**Tracked casualty carrier: product brief**

**Who needs it and why**
- Army medical units and rescue services lose people while fetching the wounded.
- They need an unmanned, remotely driven tracked vehicle that picks up one lying casualty and brings him back, with no bearer beside him.
- Each customer orders one or two, with its own radio and cameras. We expect 20 vehicles a year.

**What it must do**
- Carry 135 kg, casualty and kit, lying on a surface at least 500 mm wide.
- Take him from flat ground over an edge no higher than 150 mm.
- Haul at his shoulders with 1,400 N in all, 700 N a side. He may be unconscious, and nobody is there to fasten anything.
- Drive at 5 km/h or more, climb 15° loaded and turn on the spot on paving.
- Cover 10 km on soft, level ground on one charge.

**Limits**
- For travel: 1.65 m wide, 1.4 m high and 2.5 m long at most, to fit the customers' trailers.
- Empty mass 1,000 kg at most.
- At least 130 mm clear under the belly.

**Surroundings and safety**
- Mud, rain and hosing down after each use.
- Gaps that could crush the casualty's arm: ISO 13854.
- Emergency stop on the vehicle and by radio.

**Cost and making**
- Works cost of 90,000 euros at most, bought parts included.
- The maker is a small sheet-metal, welding and machining shop.
- There is no budget for moulds or press dies, and two fitters assemble each vehicle.

---

**1. What the brief loads**

I size the drive for 1,000 kg empty plus 135 kg, which weighs 11.1 kN. The other cases come from the pick-up:
- The hooks raise the shoulders, about a third of the man: 22.5 kg each.
- Each side hauls with 700 N.
- The bed, for which I allow 200 kg with its carriages, must come home with the man on it.

**2. Getting a lying man up to 580 mm**

The battery is 190 mm high and the hull needs ground clearance, so the belt's top ends up at 580 mm.
- *Fixed bed and ramp:* at 20° a ramp in one piece, ending in a 150 mm edge, is (580 − 150)/sin 20° = 1.26 m long. Laid out it breaks the length limit, and folded upright the height limit.
- *Arms that lift him whole:* they would carry 1.3 kN far ahead of the tracks.
- *Chosen:* the whole bed slides 1,300 mm over the nose and tips 20° about the hull's front edge. Its nose wheels then meet the ground, and the belt's top at the nose roller is about 126 mm up.

A winch strap needs somebody to fasten it. Two powered hooks reach under the armpits instead, and draw him on to a running belt.

**3. Tracks and hull**

A stock 300 mm rubber track with 82 links runs on a 22-tooth sprocket of 184 mm pitch radius. Sprung bogies would ride better, but the cost limit rules them out. Rollers on fixed axles carry the load, and only the idler yields, by 20 mm.
- *Climb:* 11.1 kN × (sin 15° + 0.08 rolling) / 2 × 0.184 m = 347 N·m a side.
- *Spot turn:* with friction of 0.7, 1,575 mm of track on the ground and 1,170 mm between tracks, 482 N·m a side.
- *Drive:* a 3 kW motor with a 53:1 hub gear gives 455 N·m continuously and 910 N·m at peak. A turn is short, so the peak rating covers it.

The hull is a folded 4 mm steel tub with welded sides and deck. Each track frame bolts on at two stubs with eight M16.

**4. Slide and tilt**

Two 08B chains pull a bar under the bed.
- *Need:* 335 kg × 9.81 × sin 20° = 1.1 kN, plus friction.
- *Drive:* 64 N·m on a 30.5 mm pitch radius gives 2.1 kN.

Six rollers in two steel channels hold the bed's rear down, and two more under its side tubes carry the front. Two 6 kN screw actuators tilt the frame on an arm of at least 0.39 m. Levelling the loaded bed while it is out is hardest at full tilt, with the load about 0.43 m ahead of the hinge: 3.3 kN × 0.43 m / 0.40 m = 3.5 kN, or 1.8 kN each. Raising frame and empty bed at home, for service, takes more: about 2.6 kN × 1.1 m / 0.39 m = 7.3 kN, or 3.7 kN each. Their screws lock themselves, and a key through the hull's side turns them without power.

**5. Belt**

The belt is 600 mm wide and slides on polyethylene over an aluminium deck. Uphill at 20° it needs 453 N for the weight and about 370 N for friction of 0.3. The drum motor's 50 N·m gives 1.28 kN. A drum motor keeps gears and chain out of the casualty's space. A bar 3 mm above the belt guards the drum's nip, where EN 620 allows 5 mm, and carries a safety edge.

**6. Hauling by the shoulders**

Each hook rides on a carriage with 1,400 mm of travel.
- *Ball screw:* with 5 mm lead it must turn at 1,700 rpm for 143 mm/s, which is fast for so long and slender a screw. A coarser lead cures that, but the bellows against mud and the price remain.
- *Chosen:* a 06B chain on both sides of a size 15 profile rail, under the lips of a folded trough.

The arm rolls about its length, and the hook swings about a cross axis.
- *Roll:* from the arm at 480 mm to an armpit 170 mm off centre is 310 mm. 221 N × 0.31 m = 69 N·m, against 100.
- *Swing:* haul and weight together are √(700² + 221²) = 734 N, and 734 N × 0.335 m = 246 N·m. The self-locking worm holds 250.
- *Hook:* a 22 × 5 mm tube of S355 has a section modulus of 953 mm³, so it sees 258 MPa in bending, against a yield of 355.

**7. Twenty a year without dies**

- *Hull, frames, brackets:* laser-cut sheet and sawn sections of S235, S355 and DC01, mostly welded and painted. Sheet stays flat or has straight folds.
- *Bed, canopy, boxes:* aluminium, 6061 for tubes and floors, 5052 for folded sheet. The bed travels, so its mass counts twice. A customer's other camera changes a cutting file, not a tool.
- *Wrists, stands, clamps:* milled. *Shafts, axles, rollers:* turned.
- *Idler:* ductile iron, the only casting. A sand pattern is affordable; a die isn't.
- *Sprocket:* cut from 450 HB wear plate, so its teeth need no hardening.

Tracks, hub gears, motors, actuators, bearings, chains and rails are bought.

**8. Power and cables**

A 48 V, 8 kWh battery feeds the traction inverters through two contactors. Four stop buttons and the radio's stop contacts open both, and the brakes close. Six cables pass a perforated plate by the tilt axis. One serves the slide motor; five run on through a cable chain to a box at the bed's tail. From there leads reach the carriages through the hollow side beams. The hook's cables pass through the bored roll shaft.

**9. Assembly**

1. Weld and paint hull, frames, bed and canopy, and bolt the service props to their lugs on the deck.
2. Build the running gear, draw the idlers back, wind on the tracks, tension them and bolt the frames on.
3. Fit electronics and battery, and close the hatches.
4. Fit the slide drive to the tilt frame, roll in the bed and bolt in its front stops.
5. Pin the actuators' feet in the hull, set the frame on, pin its hinges, then the actuators' heads.
6. Add rails, carriages, hooks and canopy.

Two fitters need a hoist for this, as the battery alone weighs 90 kg. Their hours are still to be estimated.

**10. Service**

- Raise the frame to reach the hull's fuses under the rear hatch. Two steel props then hold it at 18°, as one 6 kN actuator alone can't bear the 7.3 kN. Hinged on the deck over the rear bulkhead, they swing up and hook behind a cross member, where they share 2.6 kN × 1.1 m / 1.12 m = 2.6 kN. Each is a 24 × 10 mm bar, 433 mm long, which buckles only at 22 kN.
- Tension the belt with two screws at the nose.
- To lift out the battery, unpin the tilt frame. I accept that for a low bed.

**11. Check against the brief**

| Target | Verdict |
|---|---|
| 135 kg, 500 mm wide | Drives sized for it; with the bed out and level, 3.3 kN at 0.44 m ahead of the front rollers gives 63 MPa in two side tubes of 11,500 mm³ each, against a yield of about 115 where welding softens 6061-T6; belt 600 mm: met |
| Edge ≤ 150 mm | About 126 mm: met |
| Haul 700 N a side | Missed: the hook's worm holds 250 N·m and may see 278. With a stronger set the haul is met in short pulls only. At full tilt a 30 kg carriage adds 100 N; the motor gives 742 N continuously, 1,400 N at peak. A full run at 143 mm/s takes 10 s, and the motor's maker must confirm 800 N for that long |
| ≥ 5 km/h | 94 rpm gives 6.5 km/h: met on smooth ground; on rough ground with a man aboard to be tested |
| 15° climb, spot turn | 347 and 482 N·m: met, the turn on peak torque |
| 10 km | Soft ground resists more than the firm slope, so I take 0.1: 0.1 × 11.1 kN × 10 km = 3.1 kWh, about 5 kWh with losses and electronics, of 8: to be tested |
| Size | 1,470 × 1,240 × 2,183 mm, of 1,650 × 1,400 × 2,500: met |
| ≤ 1,000 kg | I aim for 750 kg; the pieces add up to about 860 kg: met, to be weighed |
| Belly ≥ 130 mm | 150 mm: met |
| Mud, rain, hosing | Seals, gaskets and IP55 fan louvres: to be tested |
| ISO 13854, 120 mm for an arm | 140 mm from the side box's metal to the canopy. The carriages' soft end stops are 20 mm long, so even one squashed flat leaves 140 − 20 = 120 mm: met there. Under the bed's side beams at most 112 mm remain over the tracks: missed. The driver must see on camera that no arm hangs out before the bed comes home. That isn't enough: a bar over the front of each track, with safety edges fore and aft, must stop slide and tilt at a touch. Ahead of the track it would miss an arm that hangs out between side box and canopy |
| Emergency stops | Four buttons and radio: met |
| 90,000 euros | Not costed. Stock track, chains and the lack of suspension, moulds and dies serve it |

Weak spots that remain:
- The hook's worm has only 2% in hand over haul and weight, so the carriage driver's current limit must protect it. Lifting a man asks for more, and a limit set for the haul at full tilt lets 800 N through on the level: √(800² + 221²) N × 0.335 m = 278 N·m. A stronger worm set must go in, with the hook's tube sized to match, at the cost of a heavier wrist.
- The runner's nose may sag about 4 mm under full haul; to be tested.
- The belt is free for 1,907 mm, so a tall man's boots hang over the nose. I must ask the buyers how tall a man has to lie wholly on it; the length limit leaves 317 mm for a longer bed.
- Without suspension the ride is hard on the casualty. Trials with a dummy must set a top speed for loaded runs on rough ground, which the driver then selects and the inverters keep.

**12. Still to do**

The model below has none of these changes yet.
1. Work out the track bars: how they stand on the hull, with only 10 mm between it and the track, where their edges surely meet a hanging arm, and how far slide and tilt run on after a touch. Choose a worm set that holds more than 278 N·m, with a wrist that has room for it, and the hook tube. Get the carriage motor's 800 N for 10 s confirmed by its maker, and the casualty's height from the buyers. Cost the vehicle from suppliers' quotes and shop hours against the 90,000 euros. The release waits for these.
2. Find the loaded speed on the first vehicle. This holds up its handover, not the release.

design.py (build123d, millimetres) builds the pieces and their assembly, and ends with product, the parts list, where each made piece names the folder of its shop programs. Its other words: bodies: what moves as one, the first standing still; joins: how the copies of a body hold; joints: a tree, each at 0 in the pose drawn; stops: copies that meet at the end of a range; loops: pins that close a linkage; couples: gears, screws, belts and cables; rolls: how it runs on the floor; springs: their two ends; cables: drawn only; order: each copy with the way it comes from, and how far; show: about six seconds of the product at work; along: threaded on before the wire is fixed; slings: cloth or cord fast to two bodies; carries: the load of its use; yearly: how many are made in a year; spec: the ratings, loads, sizes and flows of such a product; drives: what moves each axis; tools: tool points with their payload. Part 1 of 6:

FILE: design.py
"""Tracked casualty evacuation vehicle. x to the right, y from the hull's nose to the rear, z up from the ground."""

import functools
import math

from build123d import *


# ---------------------------------------------------------------- sizes
CLEAR = {3: 3.4, 4: 4.5, 5: 5.5, 6: 6.6, 8: 9, 10: 11, 12: 13.5, 16: 17.5, 20: 22}  # clearance holes
BEARINGS = {"6002": (15, 32, 9), "6004": (20, 42, 12), "6005": (25, 47, 12), "6204": (20, 47, 14), "6205": (25, 52, 15), "7201": (12, 32, 10)}
SEAL_W, SEAL_ROOM = 7, 8  # shaft seals, and what they take of a bearing's seat
RIVET_HOLE, RIVET_L = {3: 5, 4: 6, 5: 7, 6: 9}, {3: 7, 4: 9, 5: 10, 6: 12}  # blind rivet nuts: hole, and length as set
LEAD_IN = 0.5
TIGHT_BORE, TIGHT_SHAFT = 0.018, 0.01  # M7 and k5 on the diameters of pressed bearing rings


def grid(us, vs):
    return [(u, v) for u in us for v in vs]


def about(middle, half):
    return middle - half, middle + half


def row(first, pitch, count):
    return [first + k * pitch for k in range(count)]


def circle(diameter, count, start=0, middle=(0, 0)):
    turns = [math.radians(start + 360 * k / count) for k in range(count)]
    return [(middle[0] + diameter / 2 * math.cos(t), middle[1] + diameter / 2 * math.sin(t)) for t in turns]


# Hull
HULL_X, HULL_LOW, HULL_TOP, HULL_CHAMFER = 425, 150, 370, 60
HULL_L = 1900
HULL_T, HULL_BEND, HULL_SIDE_T = 4, 5, 4
FLOOR, CEILING, HULL_IN = HULL_LOW + HULL_T, HULL_TOP - HULL_T, HULL_X - HULL_SIDE_T
NOSE_TOP, NOTCH_X, NOTCH_Z = 150, 158, 320
NOSE_NUTS, NOSE_WASHER_T, LUG_PAD_T = grid((342, -342), (252, 339)), 3, 4
BULKHEAD_Y = (720, 1280)
WELL = (385, 190, 690)  # open bay of the tilt actuators: half width, from, to
LIMBER = 12  # water way through each actuator rib
HATCH_Y, HATCH, HATCH_LAP, LID_T, GASKET_T = (1000, 1590), (330, 250), 28, 3, 2
LID_GAP = 1.5  # the lid stops on the heads of its rivet nuts, which squeezes the gasket by 25%
GUSSET, GUSSET_T, GUSSET_X = 70, 6, 323
HATCH_SCREWS = grid(about(0, HATCH[0] + 14), row(-HATCH[1] - 14, (2 * HATCH[1] + 28) / 3, 4)) + grid(about(0, 115), about(0, HATCH[1] + 14))
GLANDS, POLES = [(350, 320), (-350, 320), (350, 270)], grid((60, -60), (215,))  # the third gland takes the bed's supply
GROMMETS = GLANDS[:2] + POLES + GLANDS[2:]
GLAND_SEALS = {2: (8, circle(9.4, 2, 90)), 3: (7, circle(9.8, 3, 90)), 4: (6, circle(10.6, 4, 45))}  # by the number of cables: hole, and places
PANEL_Z, STOP_X, SOCKET_X, SOCKET_SCREWS = 290, 330, 120, 32  # on the rear wall
FAN_X, FAN, FAN_BORE, FAN_T, LOUVRE_T, FAN_SCREWS = 228, 120, 116, 38, 16, grid(about(0, 52.5), about(0, 52.5))
BATTERY, BATTERY_Y, BATTERY_FOOT_X, RAIL_T = (600, 450, 190), 990, 313, 10
BATTERY_SCREW_Y = about(BATTERY_Y, 180)
BATTERY_Z = FLOOR + RAIL_T

RACK_Y, RACK, RACK_T, MOUNT_H, PILLAR_H = 1490, (315, 140), 3, 15, 85
RACK_POSTS = grid(about(0, 300), about(0, 125))
POWER_Z = FLOOR + RAIL_T + MOUNT_H + RACK_T
CONTROL_Z = POWER_Z + PILLAR_H + RACK_T
UNIT_FOOT, UNIT_EAR = 4, 8  # thickness of a unit's foot, and its screws' distance from the case
UNITS = {"Traction inverter": (120, 200, 62), "Main contactor": (50, 50, 66), "Main fuse": (80, 30, 36), "Branch fuses": (80, 30, 36), "24 V converter": (190, 130, 60),
         "Precharge unit": (50, 50, 36), "Bed fuses": (26, 60, 55),
         "Vehicle computer": (190, 130, 60), "Safety relay": (90, 45, 70), "12 V converter": (90, 60, 32), "Radio": (100, 70, 32),
         "Inertial unit": (40, 40, 22), "Motor driver": (110, 60, 30), "Ethernet switch": (100, 56, 36)}
POWER_UNITS = {"Traction inverter": [(205, 0), (-205, 0)], "Main contactor": [(0, -65), (-85, -65)], "Precharge unit": [(85, -65)], "Main fuse": [(85, -118)], "Branch fuses": [(-85, -118)],
               "24 V converter": [(0, 72)]}
CONTROL_UNITS = {"Vehicle computer": [(0, 73)], "Safety relay": [(0, -67.5)], "12 V converter": [(205, 70)], "Radio": [(-205, 70)],
                 "Inertial unit": [(0, -20)], "Motor driver": [(200, -60), (-200, -60)]}
TAIL_UNITS = {"Motor driver": [(220, 0), (-220, 0)], "Ethernet switch": [(78, 0)], "Bed fuses": [(-24, 0)]}

# Tracks: rubber track 300 x 52.5 x 82
TRACK_X, TRACK_W, LINK, LINKS, TEETH = 585, 300, 52.5, 82, 22
AXLE_Z, IDLER_Y, SPAN = 225, 135, (LINKS - TEETH) / 2 * LINK
DRIVE_Y, PITCH_R = IDLER_Y + SPAN, TEETH * LINK / math.tau
TRACK_IN_R, CARCASS_R, HORN_H = 172, 200, 24
HORN_X, HORN_W, HORN_L, HORN_STAGGER = 30, 24, 36, 9  # the two rows of horns are offset, so that their tops make an unbroken rail
LUG_TOP = [(30, -36), (55, -36), (130, 22), (130, 44), (64, 14), (50, 28), (30, 28)]
LUG_FOOT = [(17, -47), (60, -47), (148, 18), (148, 64), (68, 30), (54, 42), (17, 42)]
SPROCKET_T, SPROCKET_TIP_R, HUB_D, SPROCKET_BOLTS = 20, 193, 190, circle(222, 9, 90)
ROLLER_D, ROLLER_FLANGE_D, ROLLER_HALF = 76, 96, 43
ROLLER_DROP = TRACK_IN_R - HORN_H - ROLLER_D / 2
ROLLERS = [(y, AXLE_Z - ROLLER_DROP) for y in row(500, round(5.75 * LINK), 4)] + [(920, AXLE_Z + ROLLER_DROP)]  # no two meet a link at the same time
FRAME_IN, FRAME_T, FRAME_Y, FRAME_Z = 60, 5, (65, 1490), (95, 275)
SPINE_Y, SPINE_H, STUB, STUB_FLANGE, STUB_FLANGE_T = (665, 1480), 60, (100, 70), (150, 130), 15
STUB_Z = 235
STUB_BOLTS = grid(about(0, 55), about(0, 47))
DRIVE_PLATE_T, SPIGOT_D, SPINDLE_PCD = 10, 170, 200
DRIVE_EDGE, DRIVE_RIB_W, DRIVE_RIB_T = [(-365, 38), (-80, 122), (12, 122)], 50, 5  # upper edge of the drive plate, from the axle
FORK_RIB_W, FORK_RIB_T, FORK_RIB_Z = 40, 4, about(AXLE_Z, 36)
PRONG_TOP, PRONG_ROOT_R = 305, 10  # the fork's upper prong carries the idler, and is deepest over the slot's end
SPINDLE_BOLTS, MOTOR_BOLTS = circle(SPINDLE_PCD, 9, 90), circle(148, 4, 45)
MOTOR_D, MOTOR_FACE, TRACK_RATIO, MOTOR_ROOM, SEAL_PLATE_T = 124, -88, 53, 5, 2
IDLER_HUB, IDLER_TREAD, CHEEK_IN, CHEEK_T, GUIDE = 44, 38, 49, 10, (70, 40, 8)
IDLER_HOLES, IDLER_PADS = circle(180, 5, 54), circle(258, 5, 54)  # the holes hold it down on the mill
YOKE_Y, YOKE_T, RECOIL, RETRACT = 355, 15, 20, 60  # the nuts draw the idler 60 back to fit the track, and take up 30 forward
SPRING_D, SPRING_WIRE, SPRING_L, SPRING_FREE, SPRING_COILS, SEAT_T, SEAT_PILOT = 80, 14, 140, 155, 5, 10, 12
SPRING_Y, ANCHOR_T, NUT_20 = YOKE_Y + YOKE_T, 12, 18
ANCHOR_Y = SPRING_Y + SPRING_L + SEAT_T + 2 * NUT_20 + RETRACT

# Tilt frame
PIVOT, PIVOT_X, LUG_T, EAR_T, EAR_GAP, TILT = (25, 400), 332, 25, 10, 23, 20
SHIM_T, PIVOT_FLOAT = 1, 4  # the right hinge locates the frame; the left one floats by the weldments' tolerance
BAR_Y, BAR_Z, BAR_X = (10, 60), (435, 455), 365
EYE_BAR, EYE_Y = 30, (-55, 120)
LONGERON_X, LONGERON_Z, LONGERON_Y = (360, 400), (BAR_Z[1], 505), (20, 1920)
CHANNEL_H, CHANNEL_T, CHANNEL_X = 48, 6, 398
CHANNEL_Z = LONGERON_Z[1] + CHANNEL_H / 2
MEMBER_Y, MEMBER = (655, 1130, 1625, 1895), (50, 30)
MEMBER_Z = (BAR_Z[1] - MEMBER[1], BAR_Z[1])
REST_X = 385
PROP, PROP_X, PROP_T, PROP_W, PROP_L = (BULKHEAD_Y[1], HULL_TOP + 13), 388, 10, 24, 433  # service props: hinge, face against the lug, bar, and the length that holds the frame at 18 degrees
RAM_X, RAM_FOOT, RAM_HEAD, RAM_STROKE, RAM_EYE, TAB_T = 330, (378, 200), (600, 430), 150, 30, 8
RAM_L = math.dist(RAM_FOOT, RAM_HEAD)
RAM_CLOSED = 315  # between the eyes: some stroke is left when the level frame lies on its rests
RAM_WAY = (0, (RAM_HEAD[0] - RAM_FOOT[0]) / RAM_L, (RAM_HEAD[1] - RAM_FOOT[1]) / RAM_L)
RAM_MOTOR, RAM_CRANK, RAM_BUSH_D, RAM_PIN_L = -57, 68, 14, RAM_EYE + 0.2  # the hand drive lies on the motor's axis
DUCT_X, DUCT_H, DUCT_END = 40, 25, 680
SCREEN_X, SCREEN_Y, SCREEN_LOW, SCREEN_HOLE, SCREEN_PITCH, SCREEN_Z = 150, 114, 338, 33, 77, 370
SLIDE = 1300
CHAIN_08B = dict(pitch=12.7, roller=8.51, inside=7.75, wide=14.5, pins=17, high=11.8, teeth=15, links=280)  # ISO 606
CHAIN_06B = dict(pitch=9.525, roller=6.35, inside=5.72, wide=10.7, pins=13.5, high=8.26, teeth=15, links=402)  # ISO 606


def pitch_radius(chain):
    return chain["pitch"] / 2 / math.sin(math.pi / chain["teeth"])


def centres(chain):
    return (chain["links"] - chain["teeth"]) / 2 * chain["pitch"]


SHAFT, SHAFT_D, SHAFT_X, SLIDE_CHAIN_X = (1800, 440), 20, 272, 265
RETURN_Y, RETURN_HANGER_T = SHAFT[0] - centres(CHAIN_08B), 10
HANGER_X, HANGER_T, FLANGE_BOLTS, GEARBOX_X = 200, 8, 45, (-60, 0)  # bolts of UCFL204
GEARBOX_SCREWS = grid((SHAFT[0] - 95, SHAFT[0] + 36), about(SHAFT[1], 36))
SLIDE_KEY_X = (SLIDE_CHAIN_X - 10, sum(GEARBOX_X) / 2, 10 - SLIDE_CHAIN_X)
CAM_D, CAM_W, SPACER_L = 35, 16, 6  # track roller LR5201
NIP_GUARD_X, NIP_GUARD_SCREW_X, NIP_GUARD_T = (245, 315), (284, 300), 2
SLEEVE_D, SLEEVE_L = 20, 37.5
LOOP_FIXED, LOOP_BEND, LOOP_X, LOOP_H = 850, 1570, -130, 32  # cable chain of the bed

# Bed
BELT_X, BELT_T, BELT_Z, DRUM_D, NOSE_Y, LACING_Y = 300, 2, 540, 76, 15, 225
DRUM_Y, DRUM_X = NOSE_Y + 1900, BELT_X
TUBE_X, TUBE_Z, TUBE_Y, TUBE_WALL = (315, 355), (502, 562), (60, 2075), 4
DRUM_END = TUBE_X[0] - 1  # the drum motor's shaft has end play in the welded frame
RIB_Y, RIB, RIB_TOP = row(110, 230, 8), 40, 570
DECK_Y, DECK_X, DECK_T, LINER_T = (65, 1865), 312, 3, 5
DECK_SCREWS = grid(about(0, 240), RIB_Y)
LINER_MIDDLE, LINER_SLOT, LINER_SINK = (0, sum(RIB_Y) / len(RIB_Y)), 16, 2.85  # the liner's slots point at its middle, which stays put as it grows and shrinks
BEAM_FRONT, BEAM_X, BEAM_T, RIDGE_X, RIDGE_Z, BEAM_SLOPE = -76, 434, 6, 404, 614, 26
BEAM_Z = TUBE_Z[1] + BEAM_T
ALU_T, ALU_BEND = 3, 4
BLOCK_FRONT, TAKE_UP_X, NOSE_AXLE_X, NOSE_AXLE_D, BLOCK_SCREW = -32, 329, 345, 20, (82, 532)
WHEEL, WHEEL_D, WHEEL_W, FORK_X, FORK_T = (-42, 512), 80, 54, (356, 434), 4
WHEEL_X, FORK_IN = sum(FORK_X) / 2, (FORK_X[1] - FORK_X[0]) / 2 - FORK_T
FORK_SCREWS = grid(about(0, 18), about(WHEEL[0], 22))
CAM_Y, CAM_Z = row(1420, 190, 3), LONGERON_Z[1] + CHANNEL_T + CAM_D / 2
PAD_Y, PAD_L, PAD_SCREWS, PAD_SEAT, STOP_L = (1365, 1845), 50, 13, 18, 20
STOP_Y = (PAD_Y[0] - PAD_L / 2 - SLIDE - STOP_L / 2, PAD_Y[1] + PAD_L / 2 + STOP_L / 2)
LIMIT_Y = (CAM_Y[0] - SLIDE, CAM_Y[-1])
STRIP_T, STRIP_Y, GUARD_T, GUARD_X, GUARD_SCREW_X = 8, (62, 1900), 1.5, 335, 325
STRIP_Z = TUBE_Z[0] - STRIP_T
STRIP_SCREW_Y, GUARD_SCREW_Y = row(180, 335, 6), row(110, 330, 6)
SUPPORT = (90, STRIP_Z - CAM_D / 2)
DOG_Y, DOG_T, DOG_BOLTS = SHAFT[0] - 22.25 * CHAIN_08B["pitch"], 6, 18  # drive bar
DOG_Z, CLAMP_H, KEEPER_T = STRIP_Z - GUARD_T - DOG_T, 22, 2.5
BRACKET_T, BRACKET_BOLTS = 8, [(DRUM_Y - 40, 532), (DRUM_Y + 30, 532)]
TAIL_Y, TAIL_HOLE, TAIL_OUTLET, TAIL_INLET, TAIL_FLANGE = (1965, TUBE_Y[1]), (2020, 532), (-127, 2030), (-88, 2008), 22
TAIL_SCREWS = grid(row(-300, 150, 5), (TAIL_Y[0] + 14, TAIL_Y[1] - 14))
BEAM_LANE, BEAM_HOLES, RISERS = 412, (1950, 900), grid((sum(TUBE_X) / 2,), about(TAIL_HOLE[0], 15))  # cable ways, clear of the slide channel

# Carriages
RAIL_X, TROUGH_X, TROUGH_H, TROUGH_LIP, TROUGH_Y = 480, 44, 48, 16, (-40, 1900)
RAIL_Z = BEAM_Z + ALU_T
TRAVEL = (0, 1400)
GUIDE_Y, GUIDE_L, GUIDE_H, GUIDE_HOLES = (1500, 1660), 61.4, 28, 13  # size 15 profile rail
RAIL_Y = (GUIDE_Y[0] - GUIDE_L / 2 - TRAVEL[1], GUIDE_Y[1] + GUIDE_L / 2 - TRAVEL[0])
RAIL_SCREW_Y = row(100, 60, 27)
BUMPER_Y = (RAIL_Y[0] - 10, RAIL_Y[1] + 10)
PULLEY_Y, CHAIN_Z = 6, 583
PULLEY_WASHER_T = 2.5  # large washers bridge the take-up slot, above and below
WINDER_Y, WINDER_SCREWS = PULLEY_Y + centres(CHAIN_06B), grid(about(0, 20), about(0, 32))
GATE_X, GATE_W, GATE_T, FLAG, FLAG_T = 30, 24, 2, 16, 6  # the keeper that closes the chain clamp, and its flag
HOME_Z, HOME_REACH = 590, TROUGH_X - GATE_X - FLAG_T - 2.5  # the home switch looks in through the trough's wall at the flag
WINDER_GUARD_SCREWS = grid(about(0, 32.5), (1790, 1885))
RUNNER_Y, RUNNER_X, RUNNER_T, WEB_X, PLATE_Z, PLATE_T = (965, 1690), 25, 10, 5, 626, 15
RUNNER_Z, PLATE_TOP = RAIL_Z + GUIDE_H, PLATE_Z + PLATE_T
GRIP_Y, GRIP_POCKET = WINDER_Y - 28.25 * CHAIN_06B["pitch"], 28
SADDLE_X, SADDLE_Y, SADDLE_R, RUNNER_COUNTERBORE = 22, 1065, 7, 8  # behind its nose the runner's web widens to a saddle for the plate
PLATE_SCREWS = grid(about(0, GUIDE_HOLES), (*row(1205, 25, 3), *about(GRIP_Y, 45), GUIDE_Y[1]))
DRAG_X, DRAG_W, DRAG_H, DRAG_BEND_Y, DRAG_FIXED_Y, DRAG_MOVING_Y = 549, 28, 18, 520, 600, 1230
DRAG_END = 10  # from a cable chain's end to its screws
DRAG_ROOM = 4  # to each side of a carriage's cable chain
BOX_X, BOX_Y, BOX_Z, BOX_T, SKIRT, BOX_HOLE = 137, (975, 1180), (672, 931), 2, 38, 76
BOX_MID = sum(BOX_Y) / 2
LID_SCREWS, BOX_SCREWS, BOX_FEET = grid(row(-120, 80, 4), (909,)), grid(about(BOX_MID, 70), (692,)), grid(about(0, 40), (992, 1158))
LID_TOP_SCREWS, POD_SIDE_SCREW = grid((120,), about(0, 80)), (0, 80)
BOX_INLET, BOX_STOP = (0, 715), (100, 850)
BOARD, BOARD_Z, BOARD_HOLES, BOARD_LIFT = (150, 90), 845, grid(row(-70, 70, 3), about(0, 40)), 10
BOARD_PLUGS = {"supply": (-16, -37), "roll": (-48, -37), "swing": (48, -37), "roll encoder": (-36, 39), "hook encoder": (-18, 39), "bus": (16, 39), "camera": (36, 39)}
POD_OFF, POD_X, POD_H, POD_L, POD_CHAMFER, POD_FOOT, LENS_Z, LENS_D = 6, 58, 131, 70, 20, 18, 66, 56
POD_SCREWS, POD_CAMERA_SCREWS, POD_INLET = grid(about(0, POD_X + 10), about(0, 24)), grid(about(0, 20), (0,)), 42
ARM_Z, ARM, ARM_WALL, ARM_R, ROLL = 772, 50, 3, 6, 120
ARM_Y, ARM_PLAY = (722, 979), 0.1  # the tube reaches 68 into the wrist collar, and bears on its corners too
STAND_T, STAND_X, STAND_Y, SEAT_DEPTH, STAND_SCREW_X = 22, 50, (1008, 1118), 16, 32  # outer faces of the two stands
STAND_MIDDLES = (STAND_Y[0] + STAND_T / 2, STAND_Y[1] - STAND_T / 2)
ROLL_SCREWS, ROLL_END, ROLL_KEY_Y, CONE_T = grid(about(0, 32), about(0, 32)), 1131, sum(STAND_Y) / 2, 16.25
ROLL_FLANGE_D, ROLL_CASE_W, ROLL_CENTRES, ROLL_MOTOR_D = 70, 62, 50, 60
KEY_FLOOR, KEY_ROOF = 8.5, 3.3  # DIN 6885 A 8 x 7 on a 25 shaft: t1 4, t2 3.3
HUB, WRIST_X, WRIST_HALF, WRIST_Z, COVER_T = (630, 732), 28, 60, (695, 801), 8
POCKET_HALF, POCKET_Z, WORM_RATIO, WORM_R, HOOK_SEAL = 36, (698, 790), 40, 10, (30, 40)
WORM_SEAT = HUB[0] - POCKET_HALF - BEARINGS["7201"][2]  # floor of the front bearing's seat
WRIST_BACK, COLLAR_T, COLLAR, COLLAR_END, MOTOR_Y, SWING_MOTOR_L = HUB[0] + WRIST_HALF, 22, 58, 790, 706, 141
COVER_SCREWS = grid(about(0, 50), (702 - HUB[1], 794 - HUB[1]))
COLLAR_SCREWS, COLLAR_DOWELS, ARM_SCREWS = grid(about(0, 19), (713, 735)), grid(about(0, 19), (724,)), grid((775,), about(ARM_Z, 12))
SWING_MOTOR_SCREWS, ENCODER_SCREWS, ARM_HOLE_Y = circle(35, 4, 45, (0, ARM_Z)), grid(about(0, 32), (0,)), 900
HOOK_D, HOOK_WALL, HOOK_R, HOOK_ARC, HOOK_START, HOOK_END, HOOK_TOE, BALL_D = 22, 5, 165, 152, (-24, 41), 28, 9, 27
HOOK_U, HOOK_LEAN, SWING = 59, {1: 20, -1: 12}, (-90, 100)
GRIP_ROLL, GRIP_LEAN = 55, 65  # so rolled and closed, each bow lies round an upper arm and its ball in the armpit

# Canopy
ARCH = [(405, 955), (358, 1038), (275, 1086)]
ROOF, ARCH_Y, RIM = ARCH[-1][1], (1325, 1620), 22  # the front edge stays 120 from the side boxes even with a rail bumper squashed flat
HOOD_Y, HOOD_Z, HOOD_HOLE, ANTENNA_Y = 1960, (940, 890), (TAIL_OUTLET[0], 660), 1800
NIP_GAP, NIP_BAR, NIP_BAR_X, NIP_BAR_WALL, NIP_SCREWS = 3, (50, 40), 330, 2, grid(row(-270, 180, 4), (608,))  # EN 620 allows a gap of 5
NIP_Y, NIP_Z = HOOD_Y - ALU_T - NIP_BAR[0], BELT_Z + DRUM_D / 2 + BELT_T + NIP_GAP
CANOPY_SCREW_X, CANOPY_SCREW_Y = 421, row(1350, 145, 5)
HEAD_X, HEAD_Y, HEAD_TOP, HEAD_CHAMFER = 272, (1338, 1600), 1240, 24
HEAD_SCREWS = grid(row(-216, 108, 5), (1108,))
LAMP, EYE, INFRARED, SENSOR_FOOT_Y = (-146, 1176), (0, 1184), (146, 1176), 1425
SENSOR_SCREWS = [(x + dx, SENSOR_FOOT_Y) for x, _ in (LAMP, EYE, INFRARED) for dx in about(0, 20)]
WATCH_X, WATCH_Y, WATCH_Z, WATCH_SCREWS, ROOF_HOLE = 88, 1490, 1005, grid(about(0, 55), (1490,)), (0, 1560)


# ---------------------------------------------------------------- features
def spot(axis, u, v, w):
    """The point at w along the axis; u and v are the two other coordinates, in the order x, y, z."""
    return Vector(*{"x": (w, u, v), "y": (u, w, v), "z": (u, v, w)}[axis])


def sketch(axis, corners, w=0):
    """A face square to the axis through corners (u, v) or (u, v, radius)."""
    points, edges, ends = [spot(axis, c[0], c[1], w) for c in corners], [], []
    for k, (here, corner) in enumerate(zip(points, corners)):
        back, on = (points[k - 1] - here).normalized(), (points[(k + 1) % len(points)] - here).normalized()
        radius, half = corner[2] if len(corner) > 2 else 0, math.radians(back.get_angle(on)) / 2
        ends.append((here + back * (radius / math.tan(half)), here + on * (radius / math.tan(half))))
        if radius:
            edges.append(Edge.make_three_point_arc(ends[k][0], here + (back + on).normalized() * (radius / math.sin(half) - radius), ends[k][1]))
    edges += [Edge.make_line(a[1], b[0]) for a, b in zip(ends, ends[1:] + ends[:1]) if (a[1] - b[0]).length > 1e-6]
    return Face(Wire.combine(edges)[0])


def oblong(us, vs, radius=0):
    return [(us[0], vs[0], radius), (us[1], vs[0], radius), (us[1], vs[1], radius), (us[0], vs[1], radius)]


def symmetric(half):
    return half + [(-c[0], *c[1:]) for c in reversed(half)]


def beside(line, distance):
    """The open polyline that runs at that distance on the left of another."""
    ways = [Vector(b[0] - a[0], b[1] - a[1]).normalized() for a, b in zip(line, line[1:])]
    normals = [Vector(-w.Y, w.X) for w in ways]
    shifts = [(a + b) * (distance / (1 + a.dot(b))) for a, b in zip(normals[:1] + normals, normals + normals[-1:])]
    return [(p[0] + s.X, p[1] + s.Y) for p, s in zip(line, shifts)]


def folded(line, thickness, radius):
    """Section of a folded sheet: one face follows the line, and the metal lies on its left."""
    turns = [(b[0] - a[0]) * (c[1] - b[1]) > (b[1] - a[1]) * (c[0] - b[0]) for a, b, c in zip(line, line[1:], line[2:])]
    near, far = ([0, *(radius + thickness * (left == outer) for left in turns), 0] for outer in (True, False))
    return [(*p, r) for p, r in zip(line, near)] + [(*p, r) for p, r in zip(beside(line, thickness), far)][::-1]


def prism(axis, corners, span, mode=Mode.ADD):
    extrude(sketch(axis, corners, span[0]), span[1] - span[0], dir=spot(axis, 0, 0, 1), mode=mode)


def cut(axis, corners, span):
    prism(axis, corners, span, Mode.SUBTRACT)


def block(xs, ys, zs, radius=0, mode=Mode.ADD):
    prism("z", oblong(sorted(xs), sorted(ys), radius), sorted(zs), mode)


def rounds(axis, diameter, spots, span, mode=Mode.ADD):
    with Locations(*(Plane(spot(axis, u, v, sum(span) / 2), z_dir=spot(axis, 0, 0, 1)) for u, v in spots)):
        Cylinder(diameter / 2, abs(span[1] - span[0]), mode=mode)


def holes(axis, diameter, spots, span):
    rounds(axis, diameter, spots, span, Mode.SUBTRACT)


def blind(axis, diameter, spots, mouth, floor, tapped=True):
    """Blind holes with the drill's point; a tapped one is drilled on past its thread."""
    depth, way = abs(floor - mouth), math.copysign(1, floor - mouth)
    core, more = (TAP_DRILL[diameter], RUN_OUT[diameter]) if tapped else (diameter, 0)
    steps = [(diameter / 2, depth), (core / 2, depth)] if tapped else []
    tool = Solid.revolve(sketch("y", [(0, 0), (diameter / 2, 0), *steps, (core / 2, depth + more), (0, depth + more + 0.3 * core)]), 360, Axis.Z)
    with Locations(*(Plane(spot(axis, u, v, mouth), z_dir=spot(axis, 0, 0, way)) for u, v in spots)):
        add(tool, mode=Mode.SUBTRACT)


def countersinks(diameter, spots, face, way):
    with Locations(*(Plane((x, y, face), z_dir=(0, 0, way)) for x, y in spots)):
        CounterSinkHole(CLEAR[diameter] / 2, 1.12 * diameter, 20, 90)


def box_section(axis, us, vs, wall, radius, span):
    prism(axis, oblong(us, vs, radius), span)
    cut(axis, oblong((us[0] + wall, us[1] - wall), (vs[0] + wall, vs[1] - wall), max(radius - wall, 0)), span)


def turned(profile, mode=Mode.ADD):
    """A body about z from (radius, z) corners."""
    revolve(sketch("y", profile), Axis.Z, mode=mode)


def both_ends(half):
    return half + [(c[0], -c[1], *c[2:]) for c in reversed(half)]


def hexagon(flats, span, mode=Mode.ADD):
    prism("z", circle(flats / math.cos(math.pi / 6), 6), span, mode)


def keyway(width, length, middle, floor):
    """A round-ended keyway (DIN 6885 A) along z, open toward +x."""
    cut("x", oblong(about(0, width / 2), about(middle, length / 2), width / 2), (floor, floor + width))


TAP_DRILL = {3: 2.5, 4: 3.3, 5: 4.2, 6: 5, 8: 6.8, 10: 8.5, 12: 10.2, 16: 14}
RUN_OUT = {3: 1.5, 4: 2, 5: 2.5, 6: 3, 8: 4, 10: 4.5, 12: 5.5}
CENTRE = [(0, 0)]


# ---------------------------------------------------------------- hull
def make_hull_tub():
    low, rear = HULL_LOW + HULL_CHAMFER, HULL_L - HULL_CHAMFER
    line = [(NOSE_TOP, HULL_TOP), (0, HULL_TOP), (0, low), (HULL_CHAMFER, HULL_LOW), (rear, HULL_LOW), (HULL_L, low), (HULL_L, CEILING)]
    with BuildPart() as tub:
        prism("x", folded(line, HULL_T, HULL_BEND), about(0, HULL_X))
        cut("y", oblong(about(0, NOTCH_X), (NOTCH_Z, HULL_TOP + 10), 4), (0, NOSE_TOP))
        holes("y", 21, NOSE_NUTS, (0, HULL_T))
        wall = (HULL_L - HULL_T, HULL_L)
        holes("y", 22.3, grid(about(0, STOP_X), (PANEL_Z,)), wall)  # stop buttons, IEC 60947-5-1
        holes("y", 46, grid(about(0, SOCKET_X), (PANEL_Z,)), wall)  # isolator and charging socket
        holes("y", FAN_BORE, grid(about(0, FAN_X), (PANEL_Z,)), wall)  # cooling air, in and out
        holes("y", CLEAR[4], [(x + dx, PANEL_Z + dz) for x in about(0, FAN_X) for dx, dz in FAN_SCREWS], wall)
        holes("y", RIVET_HOLE[5], [(x + dx, PANEL_Z) for x in about(0, SOCKET_X) for dx in about(0, SOCKET_SCREWS)], wall)
        holes("z", 20, grid(about(0, 250), (BULKHEAD_Y[0] - 30,)), (HULL_LOW, FLOOR))  # drain the open bay
    return tub.part


def make_hull_side():
    slant, r = HULL_CHAMFER + HULL_T * math.tan(math.pi / 8), HULL_BEND
    with BuildPart() as side:
        prism("x", [(HULL_T, CEILING, r), (HULL_T, HULL_LOW + slant, r), (slant, FLOOR, r), (HULL_L - slant, FLOOR, r),
                    (HULL_L - HULL_T, HULL_LOW + slant, r), (HULL_L - HULL_T, CEILING)], about(0, HULL_SIDE_T / 2))
        holes("x", CLEAR[16], [(y + dy, STUB_Z + dz) for y in BULKHEAD_Y for dy, dz in STUB_BOLTS], about(0, HULL_SIDE_T))
        holes("x", MOTOR_D + 2 * MOTOR_ROOM, [(DRIVE_Y, AXLE_Z)], about(0, HULL_SIDE_T))
        crank = (RAM * Pos(RAM_MOTOR, 0, RAM_CRANK)).position
        holes("x", 20, [(crank.Y, crank.Z)], about(0, HULL_SIDE_T))  # a long key reaches the actuator's hand drive over the track frame
    return side.part


def bulkhead(diameter, spots):
    with BuildPart() as wall:
        prism("y", oblong(about(0, HULL_IN), (FLOOR, CEILING)), about(0, LID_T / 2))
        holes("y", diameter, spots, about(0, LID_T))
    return wall.part


def make_front_bulkhead():
    return bulkhead(25.4, GLANDS)


def make_rear_bulkhead():
    return bulkhead(30, GROMMETS)


def make_hull_deck():
    span = (CEILING, HULL_TOP)
    with BuildPart() as deck:
        block(about(0, HULL_X), (NOSE_TOP, HULL_L), span)
        block(about(0, WELL[0]), WELL[1:], span, 20, Mode.SUBTRACT)
        for y in HATCH_Y:
            block(about(0, HATCH[0]), about(y, HATCH[1]), span, 8, Mode.SUBTRACT)
            holes("z", RIVET_HOLE[6], [(x, y + dy) for x, dy in HATCH_SCREWS], span)
        holes("z", CLEAR[8], grid(about(0, REST_X), MEMBER_Y[2:3]), span)
    return deck.part


def make_notch_ledge():
    with BuildPart() as ledge:
        block(about(0, NOTCH_X), (HULL_T, 34), (NOTCH_Z - HULL_T, NOTCH_Z))
        for x in row(-120, 80, 4):
            block(about(x, 16), (16, 50), (NOTCH_Z - HULL_T, NOTCH_Z), 2, Mode.SUBTRACT)
    return ledge.part


def make_gusset():  # under each pivot lug and each rest
    with BuildPart() as gusset:
        prism("z", [(10, 0), (GUSSET, 0), (GUSSET, -8), (8, -GUSSET), (0, -GUSSET), (0, -10)], about(0, GUSSET_T / 2))
    return gusset.part


def make_pivot_lug():
    y, z = PIVOT
    with BuildPart() as lug:
        prism("x", [(y - 16, HULL_TOP + LUG_PAD_T), (y + 45, HULL_TOP + LUG_PAD_T), (y + 16, z + 18, 14), (y - 16, z + 18, 14)], about(0, LUG_T / 2))
        holes("x", 18, [PIVOT], about(0, LUG_T))  # H7 for the bushes
    return lug.part


def make_lug_pad():
    with BuildPart() as pad:
        block(about(0, LUG_T / 2 + 6), (PIVOT[0] - 16, PIVOT[0] + 51), (HULL_TOP, HULL_TOP + LUG_PAD_T), 2)
    return pad.part


def make_prop_lug():
    y, z = PROP
    with BuildPart() as lug:
        prism("x", [(y - 18, HULL_TOP), (y + 18, HULL_TOP), (y + 12, z + 14, 10), (y - 12, z + 14, 10)], about(0, PROP_T / 2))
        holes("x", CLEAR[10], [PROP], about(0, PROP_T / 2))
    return lug.part


def make_service_prop():  # drawn lying on the deck; swung up, its notch takes the rear lower edge of the second cross member
    (y, z), half = PROP, PROP_W / 2
    notch = y - PROP_L
    with BuildPart() as prop:
        prism("x", [(y + half, z - half, half), (y + half, z + half, half), (notch - 10, z + half), (notch - 10, z + 3.2), (notch, z + 2), (notch - 1.7, z - half)], about(0, PROP_T / 2))
        holes("x", CLEAR[10], [PROP], about(0, PROP_T / 2))
    return prop.part


def make_actuator_rib():  # spans from the tub's fold to the bulkhead, where its cut corner lets water through to the drain
    (y, z), front, rear = RAM_FOOT, HULL_CHAMFER + HULL_BEND, BULKHEAD_Y[0] - LID_T / 2
    with BuildPart() as rib:
        prism("x", [(front, FLOOR), (rear - LIMBER, FLOOR), (rear, FLOOR + LIMBER), (rear, z + 10), (y + 70, z - 18), (y + 18, z - 18, 6),
                    (y + 13, z + 15, 12), (y - 13, z + 15, 12), (y - 80, z - 18, 60), (front, FLOOR + 10)], about(0, TAB_T / 2))
        holes("x", RAM_BUSH_D, [RAM_FOOT], about(0, TAB_T))  # H7 for the bush
    return rib.part


def make_battery_rail():
    with BuildPart() as rail:
        block(about(0, 15), about(0, BATTERY[1] / 2), (0, RAIL_T))
        holes("z", 8, [(0, y - BATTERY_Y) for y in BATTERY_SCREW_Y], (0, RAIL_T))
    return rail.part


def make_rack_rail():
    with BuildPart() as rail:
        block(about(0, 10), about(0, RACK[1]), (0, RAIL_T))
        holes("z", 6, [(0, y) for x, y in RACK_POSTS if x > 0], (0, RAIL_T))
    return rail.part


def make_hatch_lid():
    with BuildPart() as lid:
        block(about(0, HATCH[0] + HATCH_LAP), about(0, HATCH[1] + HATCH_LAP), (0, LID_T), 15)
        holes("z", CLEAR[6], HATCH_SCREWS, (0, LID_T))
    return lid.part


def make_hatch_gasket():  # drawn at its free thickness
    with BuildPart() as gasket:
        block(about(0, HATCH[0] + HATCH_LAP), about(0, HATCH[1] + HATCH_LAP), (0, GASKET_T), 15)
        block(about(0, HATCH[0]), about(0, HATCH[1]), (0, GASKET_T), 8, Mode.SUBTRACT)
        holes("z", 14, HATCH_SCREWS, (0, GASKET_T))
    return gasket.part


# ---------------------------------------------------------------- electrics
def unit_screws(units, x0=0, y0=0):
    return [(x0 + x + dx, y0 + y) for name, spots in units.items() for x, y in spots for dx in about(0, UNITS[name][0] / 2 + UNIT_EAR)]


def rack_plate(units, ways=(), notch=0):
    with BuildPart() as plate:
        block(about(0, RACK[0]), about(0, RACK[1]), (-RACK_T, 0), 10)
        holes("z", CLEAR[6], RACK_POSTS, (-RACK_T, 0))
        holes("z", RIVET_HOLE[4], unit_screws(units), (-RACK_T, 0))
        for x, y in ways:
            block(about(x, 18), about(y, 40), (-RACK_T, 0), 15, Mode.SUBTRACT)
        if notch:  # leaves the fuses below it open to the hatch
            block(about(0, 130), about(-RACK[1], notch), (-RACK_T, 0), 10, Mode.SUBTRACT)
    return plate.part


def make_power_plate():
    return rack_plate(POWER_UNITS)


def make_control_plate():
    return rack_plate(CONTROL_UNITS, grid(about(0, 100), (-35,)), notch=42)


def make_unit(name):
    """A cased electronic unit on a foot with two screw holes; the larger ones have cooling fins."""
    w, d, h = UNITS[name]
    with BuildPart() as unit:
        block(about(0, w / 2 + 2 * UNIT_EAR), about(0, d / 2), (0, UNIT_FOOT), 4)
        block(about(0, w / 2), about(0, d / 2), (UNIT_FOOT, h), 4)
        if w > 100:
            with Locations(*((x, 0, h) for x in row(-w * 0.4, w / 10, 9))):
                Box(w / 20, d, 12, mode=Mode.SUBTRACT)
        holes("z", CLEAR[4], grid(about(0, w / 2 + UNIT_EAR), (0,)), (0, UNIT_FOOT))
    return unit.part


def make_battery():
    w, d, h = BATTERY
    with BuildPart() as pack:
        block(about(0, w / 2), about(0, d / 2), (0, h), 12)
        block(about(0, BATTERY_FOOT_X + 13), about(0, d / 2 - 15), (0, 5), 6)
        block(about(0, w / 2 - 25), about(0, d / 2 - 25), (h - 2, h), 10, Mode.SUBTRACT)
        holes("z", CLEAR[8], grid(about(0, BATTERY_FOOT_X), [y - BATTERY_Y for y in BATTERY_SCREW_Y]), (0, 5))
        rounds("y", 26, [(x, z - BATTERY_Z) for x, z in POLES], (d / 2, d / 2 + 18))  # pole sockets
        holes("z", 10, grid(about(0, w / 2 - 50), about(0, d / 2 - 50)), (h - 20, h))  # sockets for lifting eyes
    return pack.part


def make_rubber_mount():
    with BuildPart() as mount:
        turned([(0, -6), (3, -6), (3, 0), (12.5, 0), (12.5, 2), (11, MOUNT_H / 2, 20), (12.5, MOUNT_H - 2), (12.5, MOUNT_H), (3, MOUNT_H), (3, MOUNT_H - 7), (0, MOUNT_H - 7)])
    return mount.part


def pillar(thread, flats, height, stud):
    with BuildPart() as post:
        hexagon(flats, (0, height))
        rounds("z", thread, CENTRE, (-stud, 0))
        holes("z", thread, CENTRE, (height - 2 * thread, height))
    return post.part


def make_rack_pillar():
    return pillar(6, 10, PILLAR_H, 9)


def make_board_pillar():
    with BuildPart() as post:
        hexagon(5.5, (0, BOARD_LIFT))
        holes("z", 3, CENTRE, (0, BOARD_LIFT))
    return post.part


def make_stop_button_body():
    with BuildPart() as body:
        turned([(0, -13), (11, -13), (11, 0), (30, 0), (30, 1), (15, 1), (15, 11, 1.2), (0, 11)])
    return body.part


def make_stop_button_head():
    with BuildPart() as head:
        turned([(0, 11), (9, 11), (9, 20), (20, 20, 1.5), (20, 39, 9), (0, 39)])
    return head.part


def make_stop_button_nut():
    with BuildPart() as nut:
        hexagon(27, (-HULL_T - 6, -HULL_T))
        holes("z", 22, CENTRE, (-HULL_T - 6, -HULL_T))
    return nut.part


def make_stop_button_contacts():
    with BuildPart() as contacts:
        block(about(0, 15), about(0, 15), (-19, -13), 2)
        block(about(0, 10), about(0, 19), (-47, -19))
    return contacts.part


def wall_socket(face):
    with BuildPart() as socket:
        block(about(0, SOCKET_SCREWS + 8), about(0, 30), (0, 4), 8)
        rounds("z", 45, CENTRE, (-40, 18))
        holes("z", CLEAR[5], grid(about(0, SOCKET_SCREWS), (0,)), (0, 4))
        block(*face, (18, 34), 3)
    return socket.part


def make_isolator():
    return wall_socket((about(0, 5), about(0, 22)))


def make_charging_socket():
    return wall_socket((about(0, 15), about(0, 15)))


def make_gland(cables):
    with BuildPart() as gland:
        hexagon(33, (0, 6))
        turned([(0, -9), (12.5, -9), (12.5, 6), (15, 6), (15, 26, 5), (0, 26)])
        holes("z", 18, CENTRE, (-9, 14))
        holes("z", *GLAND_SEALS[cables], (14, 26))
    return gland.part


def make_gland_nut():
    with BuildPart() as nut:
        hexagon(30, (0, 3.5))
        holes("z", 25, CENTRE, (0, 3.5))
    return nut.part


def make_fan():  # its impeller is drawn fast to the frame
    with BuildPart() as fan:
        block(about(0, FAN / 2), about(0, FAN / 2), (0, FAN_T), 6)
        holes("z", FAN_BORE, CENTRE, (0, FAN_T))
        holes("z", 4, FAN_SCREWS, (0, FAN_T))
        rounds("z", 50, CENTRE, (0, FAN_T - 2))
        with PolarLocations(FAN_BORE / 4 + 1, 4, 45):
            Box(FAN_BORE / 2, 5, 3, align=(Align.CENTER, Align.CENTER, Align.MIN))
        with Locations((0, 0, FAN_T / 2)), PolarLocations(38, 7):
            Box(34, 28, 1.5, rotation=(50, 0, 0))
    return fan.part


def make_filter_louvre():  # its filter mat is left off
    with BuildPart() as louvre:
        prism("y", oblong(about(0, FAN / 2 + 2), about(0, FAN / 2 + 2), 6), (0, LOUVRE_T))
        holes("y", FAN_BORE, CENTRE, (0, 8))
        for z in row(-44, 12, 8):  # the slats shed rain
            cut("x", [(8, z), (8, z + 9), (LOUVRE_T, z + 3), (LOUVRE_T, z - 6)], about(0, 46))
        holes("y", CLEAR[4], FAN_SCREWS, (0, LOUVRE_T))
    return louvre.part


def make_rivet_nut(d, closed=False, head=0):
    """As set, below the sheet's face at z = 0; the bulge behind the sheet is left off."""
    r, length = RIVET_HOLE[d] / 2, RIVET_L[d]
    with BuildPart() as nut:
        rounds("z", 2 * r, CENTRE, (-length - 5 * closed, 0))
        if head:
            rounds("z", 2 * r + 4, CENTRE, (0, head))
        holes("z", d, CENTRE, (-length - 4 * closed, head))
    return nut.part


def make_grommet(hole, wall, bore):
    rim = hole / 2 + 2
    with BuildPart() as grommet:
        turned(both_ends([(bore / 2, wall / 2 + 2.5), (rim, wall / 2 + 2.5, 1.5), (rim, wall / 2), (hole / 2, wall / 2)]))
    return grommet.part


def make_proximity_switch(reach):
    with BuildPart() as switch:
        rounds("z", 12, CENTRE, (-reach, 22))
        hexagon(17, (0, 4))
    return switch.part


def make_hook_driver_board():
    with BuildPart() as board:
        block(about(0, BOARD[0] / 2), about(0, BOARD[1] / 2), (0, 1.6))
        holes("z", 3.2, BOARD_HOLES, (0, 1.6))
    return board.part


# ---------------------------------------------------------------- running gear, about the middle of the track
def on_track(link):
    """The place of that link on the loop, counted from the bottom of the idler toward the rear; its z points outward."""
    s, half_turn = link % LINKS * LINK, math.pi * PITCH_R
    if s <= SPAN:
        y, turn = IDLER_Y + s, 180
    elif s <= SPAN + half_turn:
        y, turn = DRIVE_Y, 180 + math.degrees((s - SPAN) / PITCH_R)
    elif s <= 2 * SPAN + half_turn:
        y, turn = DRIVE_Y - (s - SPAN - half_turn), 0
    else:
        y, turn = IDLER_Y, math.degrees((s - 2 * SPAN - half_turn) / PITCH_R)
    return Pos(0, y, AXLE_Z) * Rot(turn, 0, 0)


def tread_lug(side, curved):
    with BuildPart() as lug:
        loft([sketch("z", [(side * u, v) for u, v in corners], r) for corners, r in ((LUG_FOOT, CARCASS_R - 12), (LUG_TOP, AXLE_Z))], ruled=True)
        if curved:
            rounds("x", 2 * AXLE_Z, CENTRE, about(0, TRACK_W), Mode.INTERSECT)
    return lug.part


def make_track():
    lugs = {(side, curved): tread_lug(side, curved) for side in (1, -1) for curved in (True, False)}
    flank = [(HORN_L / 2 + 3, TRACK_IN_R + 2), (HORN_L / 2, TRACK_IN_R - HORN_H)]
    horn = Solid.extrude(sketch("x", symmetric(flank), -HORN_W / 2), (HORN_W, 0, 0))
    with BuildPart() as track:
        with BuildSketch(Plane.YZ.offset(-TRACK_W / 2)), Locations((IDLER_Y + SPAN / 2, AXLE_Z)):
            SlotCenterToCenter(SPAN, 2 * CARCASS_R)
            SlotCenterToCenter(SPAN, 2 * TRACK_IN_R, mode=Mode.SUBTRACT)
        extrude(amount=TRACK_W)
        with Locations(*(on_track(k) * Pos(0, 0, TRACK_IN_R + 7) for k in range(LINKS))):
            Box(SPROCKET_T + 6, 32, 32, mode=Mode.SUBTRACT)  # pockets between the steel cores
        treads = [(on_track(k + 0.3), (-1) ** k) for k in range(LINKS)]
        add([lugs[side, abs(place.position.Y - IDLER_Y - SPAN / 2) > SPAN / 2 - 1e-6].moved(place) for place, side in treads]
            + [horn.moved(on_track(k + 0.5) * Pos(side * HORN_X, side * HORN_STAGGER, 0)) for k in range(LINKS) for side in (1, -1)]
            + [Solid.make_box(26, 24, 8).moved(on_track(k + 0.5) * Pos(-13, -12, CARCASS_R - 3)) for k in range(LINKS)])
    return track.part


def make_frame_plate():
    (front, rear), (low, top), (ty, tz) = FRAME_Y, FRAME_Z, ROLLERS[-1]
    slot, slot_end, span = about(AXLE_Z, GUIDE[1] / 2 + 0.2), IDLER_Y + GUIDE[0] / 2 + RETRACT + PRONG_ROOT_R, about(0, FRAME_T / 2)
    with BuildPart() as plate:
        prism("x", [(front, slot[1], 3), (front, top, 10), (slot_end, PRONG_TOP, 100), (SPRING_Y + SPRING_L / 2, top, 100),
                    (ty - 70, top, 20), (ty - 25, tz + 25, 20), (ty + 25, tz + 25, 20), (ty + 70, top, 20), (rear, top, 10), (rear, low, 15), (ROLLERS[0][0] - 50, low, 20),
                    (320, 175, 40), (front, 175, 10), (front, slot[0], 3), (slot_end, slot[0], PRONG_ROOT_R), (slot_end, slot[1], PRONG_ROOT_R)], span)
        cut("x", oblong((SPRING_Y + 30, SPRING_Y + SPRING_L + 35), about(AXLE_Z, 25), 20), span)  # shows the spring
        for ys in ((ANCHOR_Y - 40, ANCHOR_Y - 4), (ANCHOR_Y + ANCHOR_T + 4, SPINE_Y[0] - 5)):
            cut("x", oblong(ys, about(AXLE_Z, 36), 6), span)  # a spanner swings 40 degrees on each tension nut
        for (a, _), (b, _) in zip(ROLLERS[:3], ROLLERS[1:4]):
            cut("x", oblong((a + 50, b - 50), (low + 25, 168), 20), span)  # lets mud out
        for ys in ((BULKHEAD_Y[0] + 70, ty - 40), (ty + 40, BULKHEAD_Y[1] - 70)):
            cut("x", oblong(ys, about(AXLE_Z, 18), 18), span)  # the spine is welded through these
        holes("x", 12.5, ROLLERS, span)
    return plate.part


def make_fork_rib():  # takes the idler's side load back to the closed part of the frame
    front, rear = FRAME_Y[0] + 12, ANCHOR_Y - 46
    with BuildPart() as rib:
        prism("z", [(0, front), (8, front, 3), (FORK_RIB_W, SPRING_Y - 60, 20), (FORK_RIB_W, SPRING_Y + 40, 20), (8, rear, 3), (0, rear)], about(0, FORK_RIB_T / 2))
    return rib.part


def make_frame_spine():
    with BuildPart() as spine:
        box_section("y", about(0, FRAME_IN), about(0, SPINE_H / 2), 2.5, 5, (0, SPINE_Y[1] - SPINE_Y[0]))
    return spine.part


def make_frame_cover():
    with BuildPart() as cover:
        block(about(0, FRAME_IN), (SPRING_Y, SPINE_Y[0]), (FRAME_Z[1] - 4, FRAME_Z[1]))
    return cover.part


def make_frame_stub():
    with BuildPart() as stub:
        box_section("x", about(0, STUB[0] / 2), about(0, STUB[1] / 2), 5, 10, about(0, (TRACK_X - FRAME_IN - FRAME_T - HULL_X - STUB_FLANGE_T) / 2))
    return stub.part


def make_stub_flange():
    span = about(0, STUB_FLANGE_T / 2)
    with BuildPart() as flange:
        prism("x", oblong(about(0, STUB_FLANGE[0] / 2), about(0, STUB_FLANGE[1] / 2), 15), span)
        cut("x", oblong(about(0, 32), about(0, 18), 10), span)
        holes("x", 16, STUB_BOLTS, span)
    return flange.part

def make_drive_plate():
    span, (front, nose), (knee, half) = about(0, DRIVE_PLATE_T / 2), *DRIVE_EDGE[:2]
    with BuildPart() as plate:
        prism("x", both_ends([(front, -nose, 5), (knee, -half, 60), (half, -half, 110)]), span)
        holes("x", SPIGOT_D + 0.05, CENTRE, span)  # H8 seat of the hub gear's spigot
        holes("x", CLEAR[12], SPINDLE_BOLTS, span)
        cut("x", both_ends([(front + 45, -20, 15), (-145, -45, 20)]), span)  # welded to the frame through this
    return plate.part


def make_drive_rib():  # two of them make a channel of the drive plate
    with BuildPart() as rib:
        prism("x", folded(beside(DRIVE_EDGE, -2 * DRIVE_RIB_T), DRIVE_RIB_T, 2 * DRIVE_RIB_T), about(0, DRIVE_RIB_W / 2))
    return rib.part


def make_spring_anchor():
    with BuildPart() as anchor:
        prism("y", oblong(about(0, FRAME_IN), about(0, FRAME_Z[1] - 4 - AXLE_Z)), (0, ANCHOR_T))
        holes("y", CLEAR[20], CENTRE, (0, ANCHOR_T))
    return anchor.part


def make_yoke_cheek():
    with BuildPart() as cheek:
        prism("x", [(-30, -30, 28), (YOKE_Y - IDLER_Y, -30), (YOKE_Y - IDLER_Y, 30), (-30, 30, 28)], about(0, CHEEK_T / 2))
        holes("x", 12.5, CENTRE, about(0, CHEEK_T))
    return cheek.part
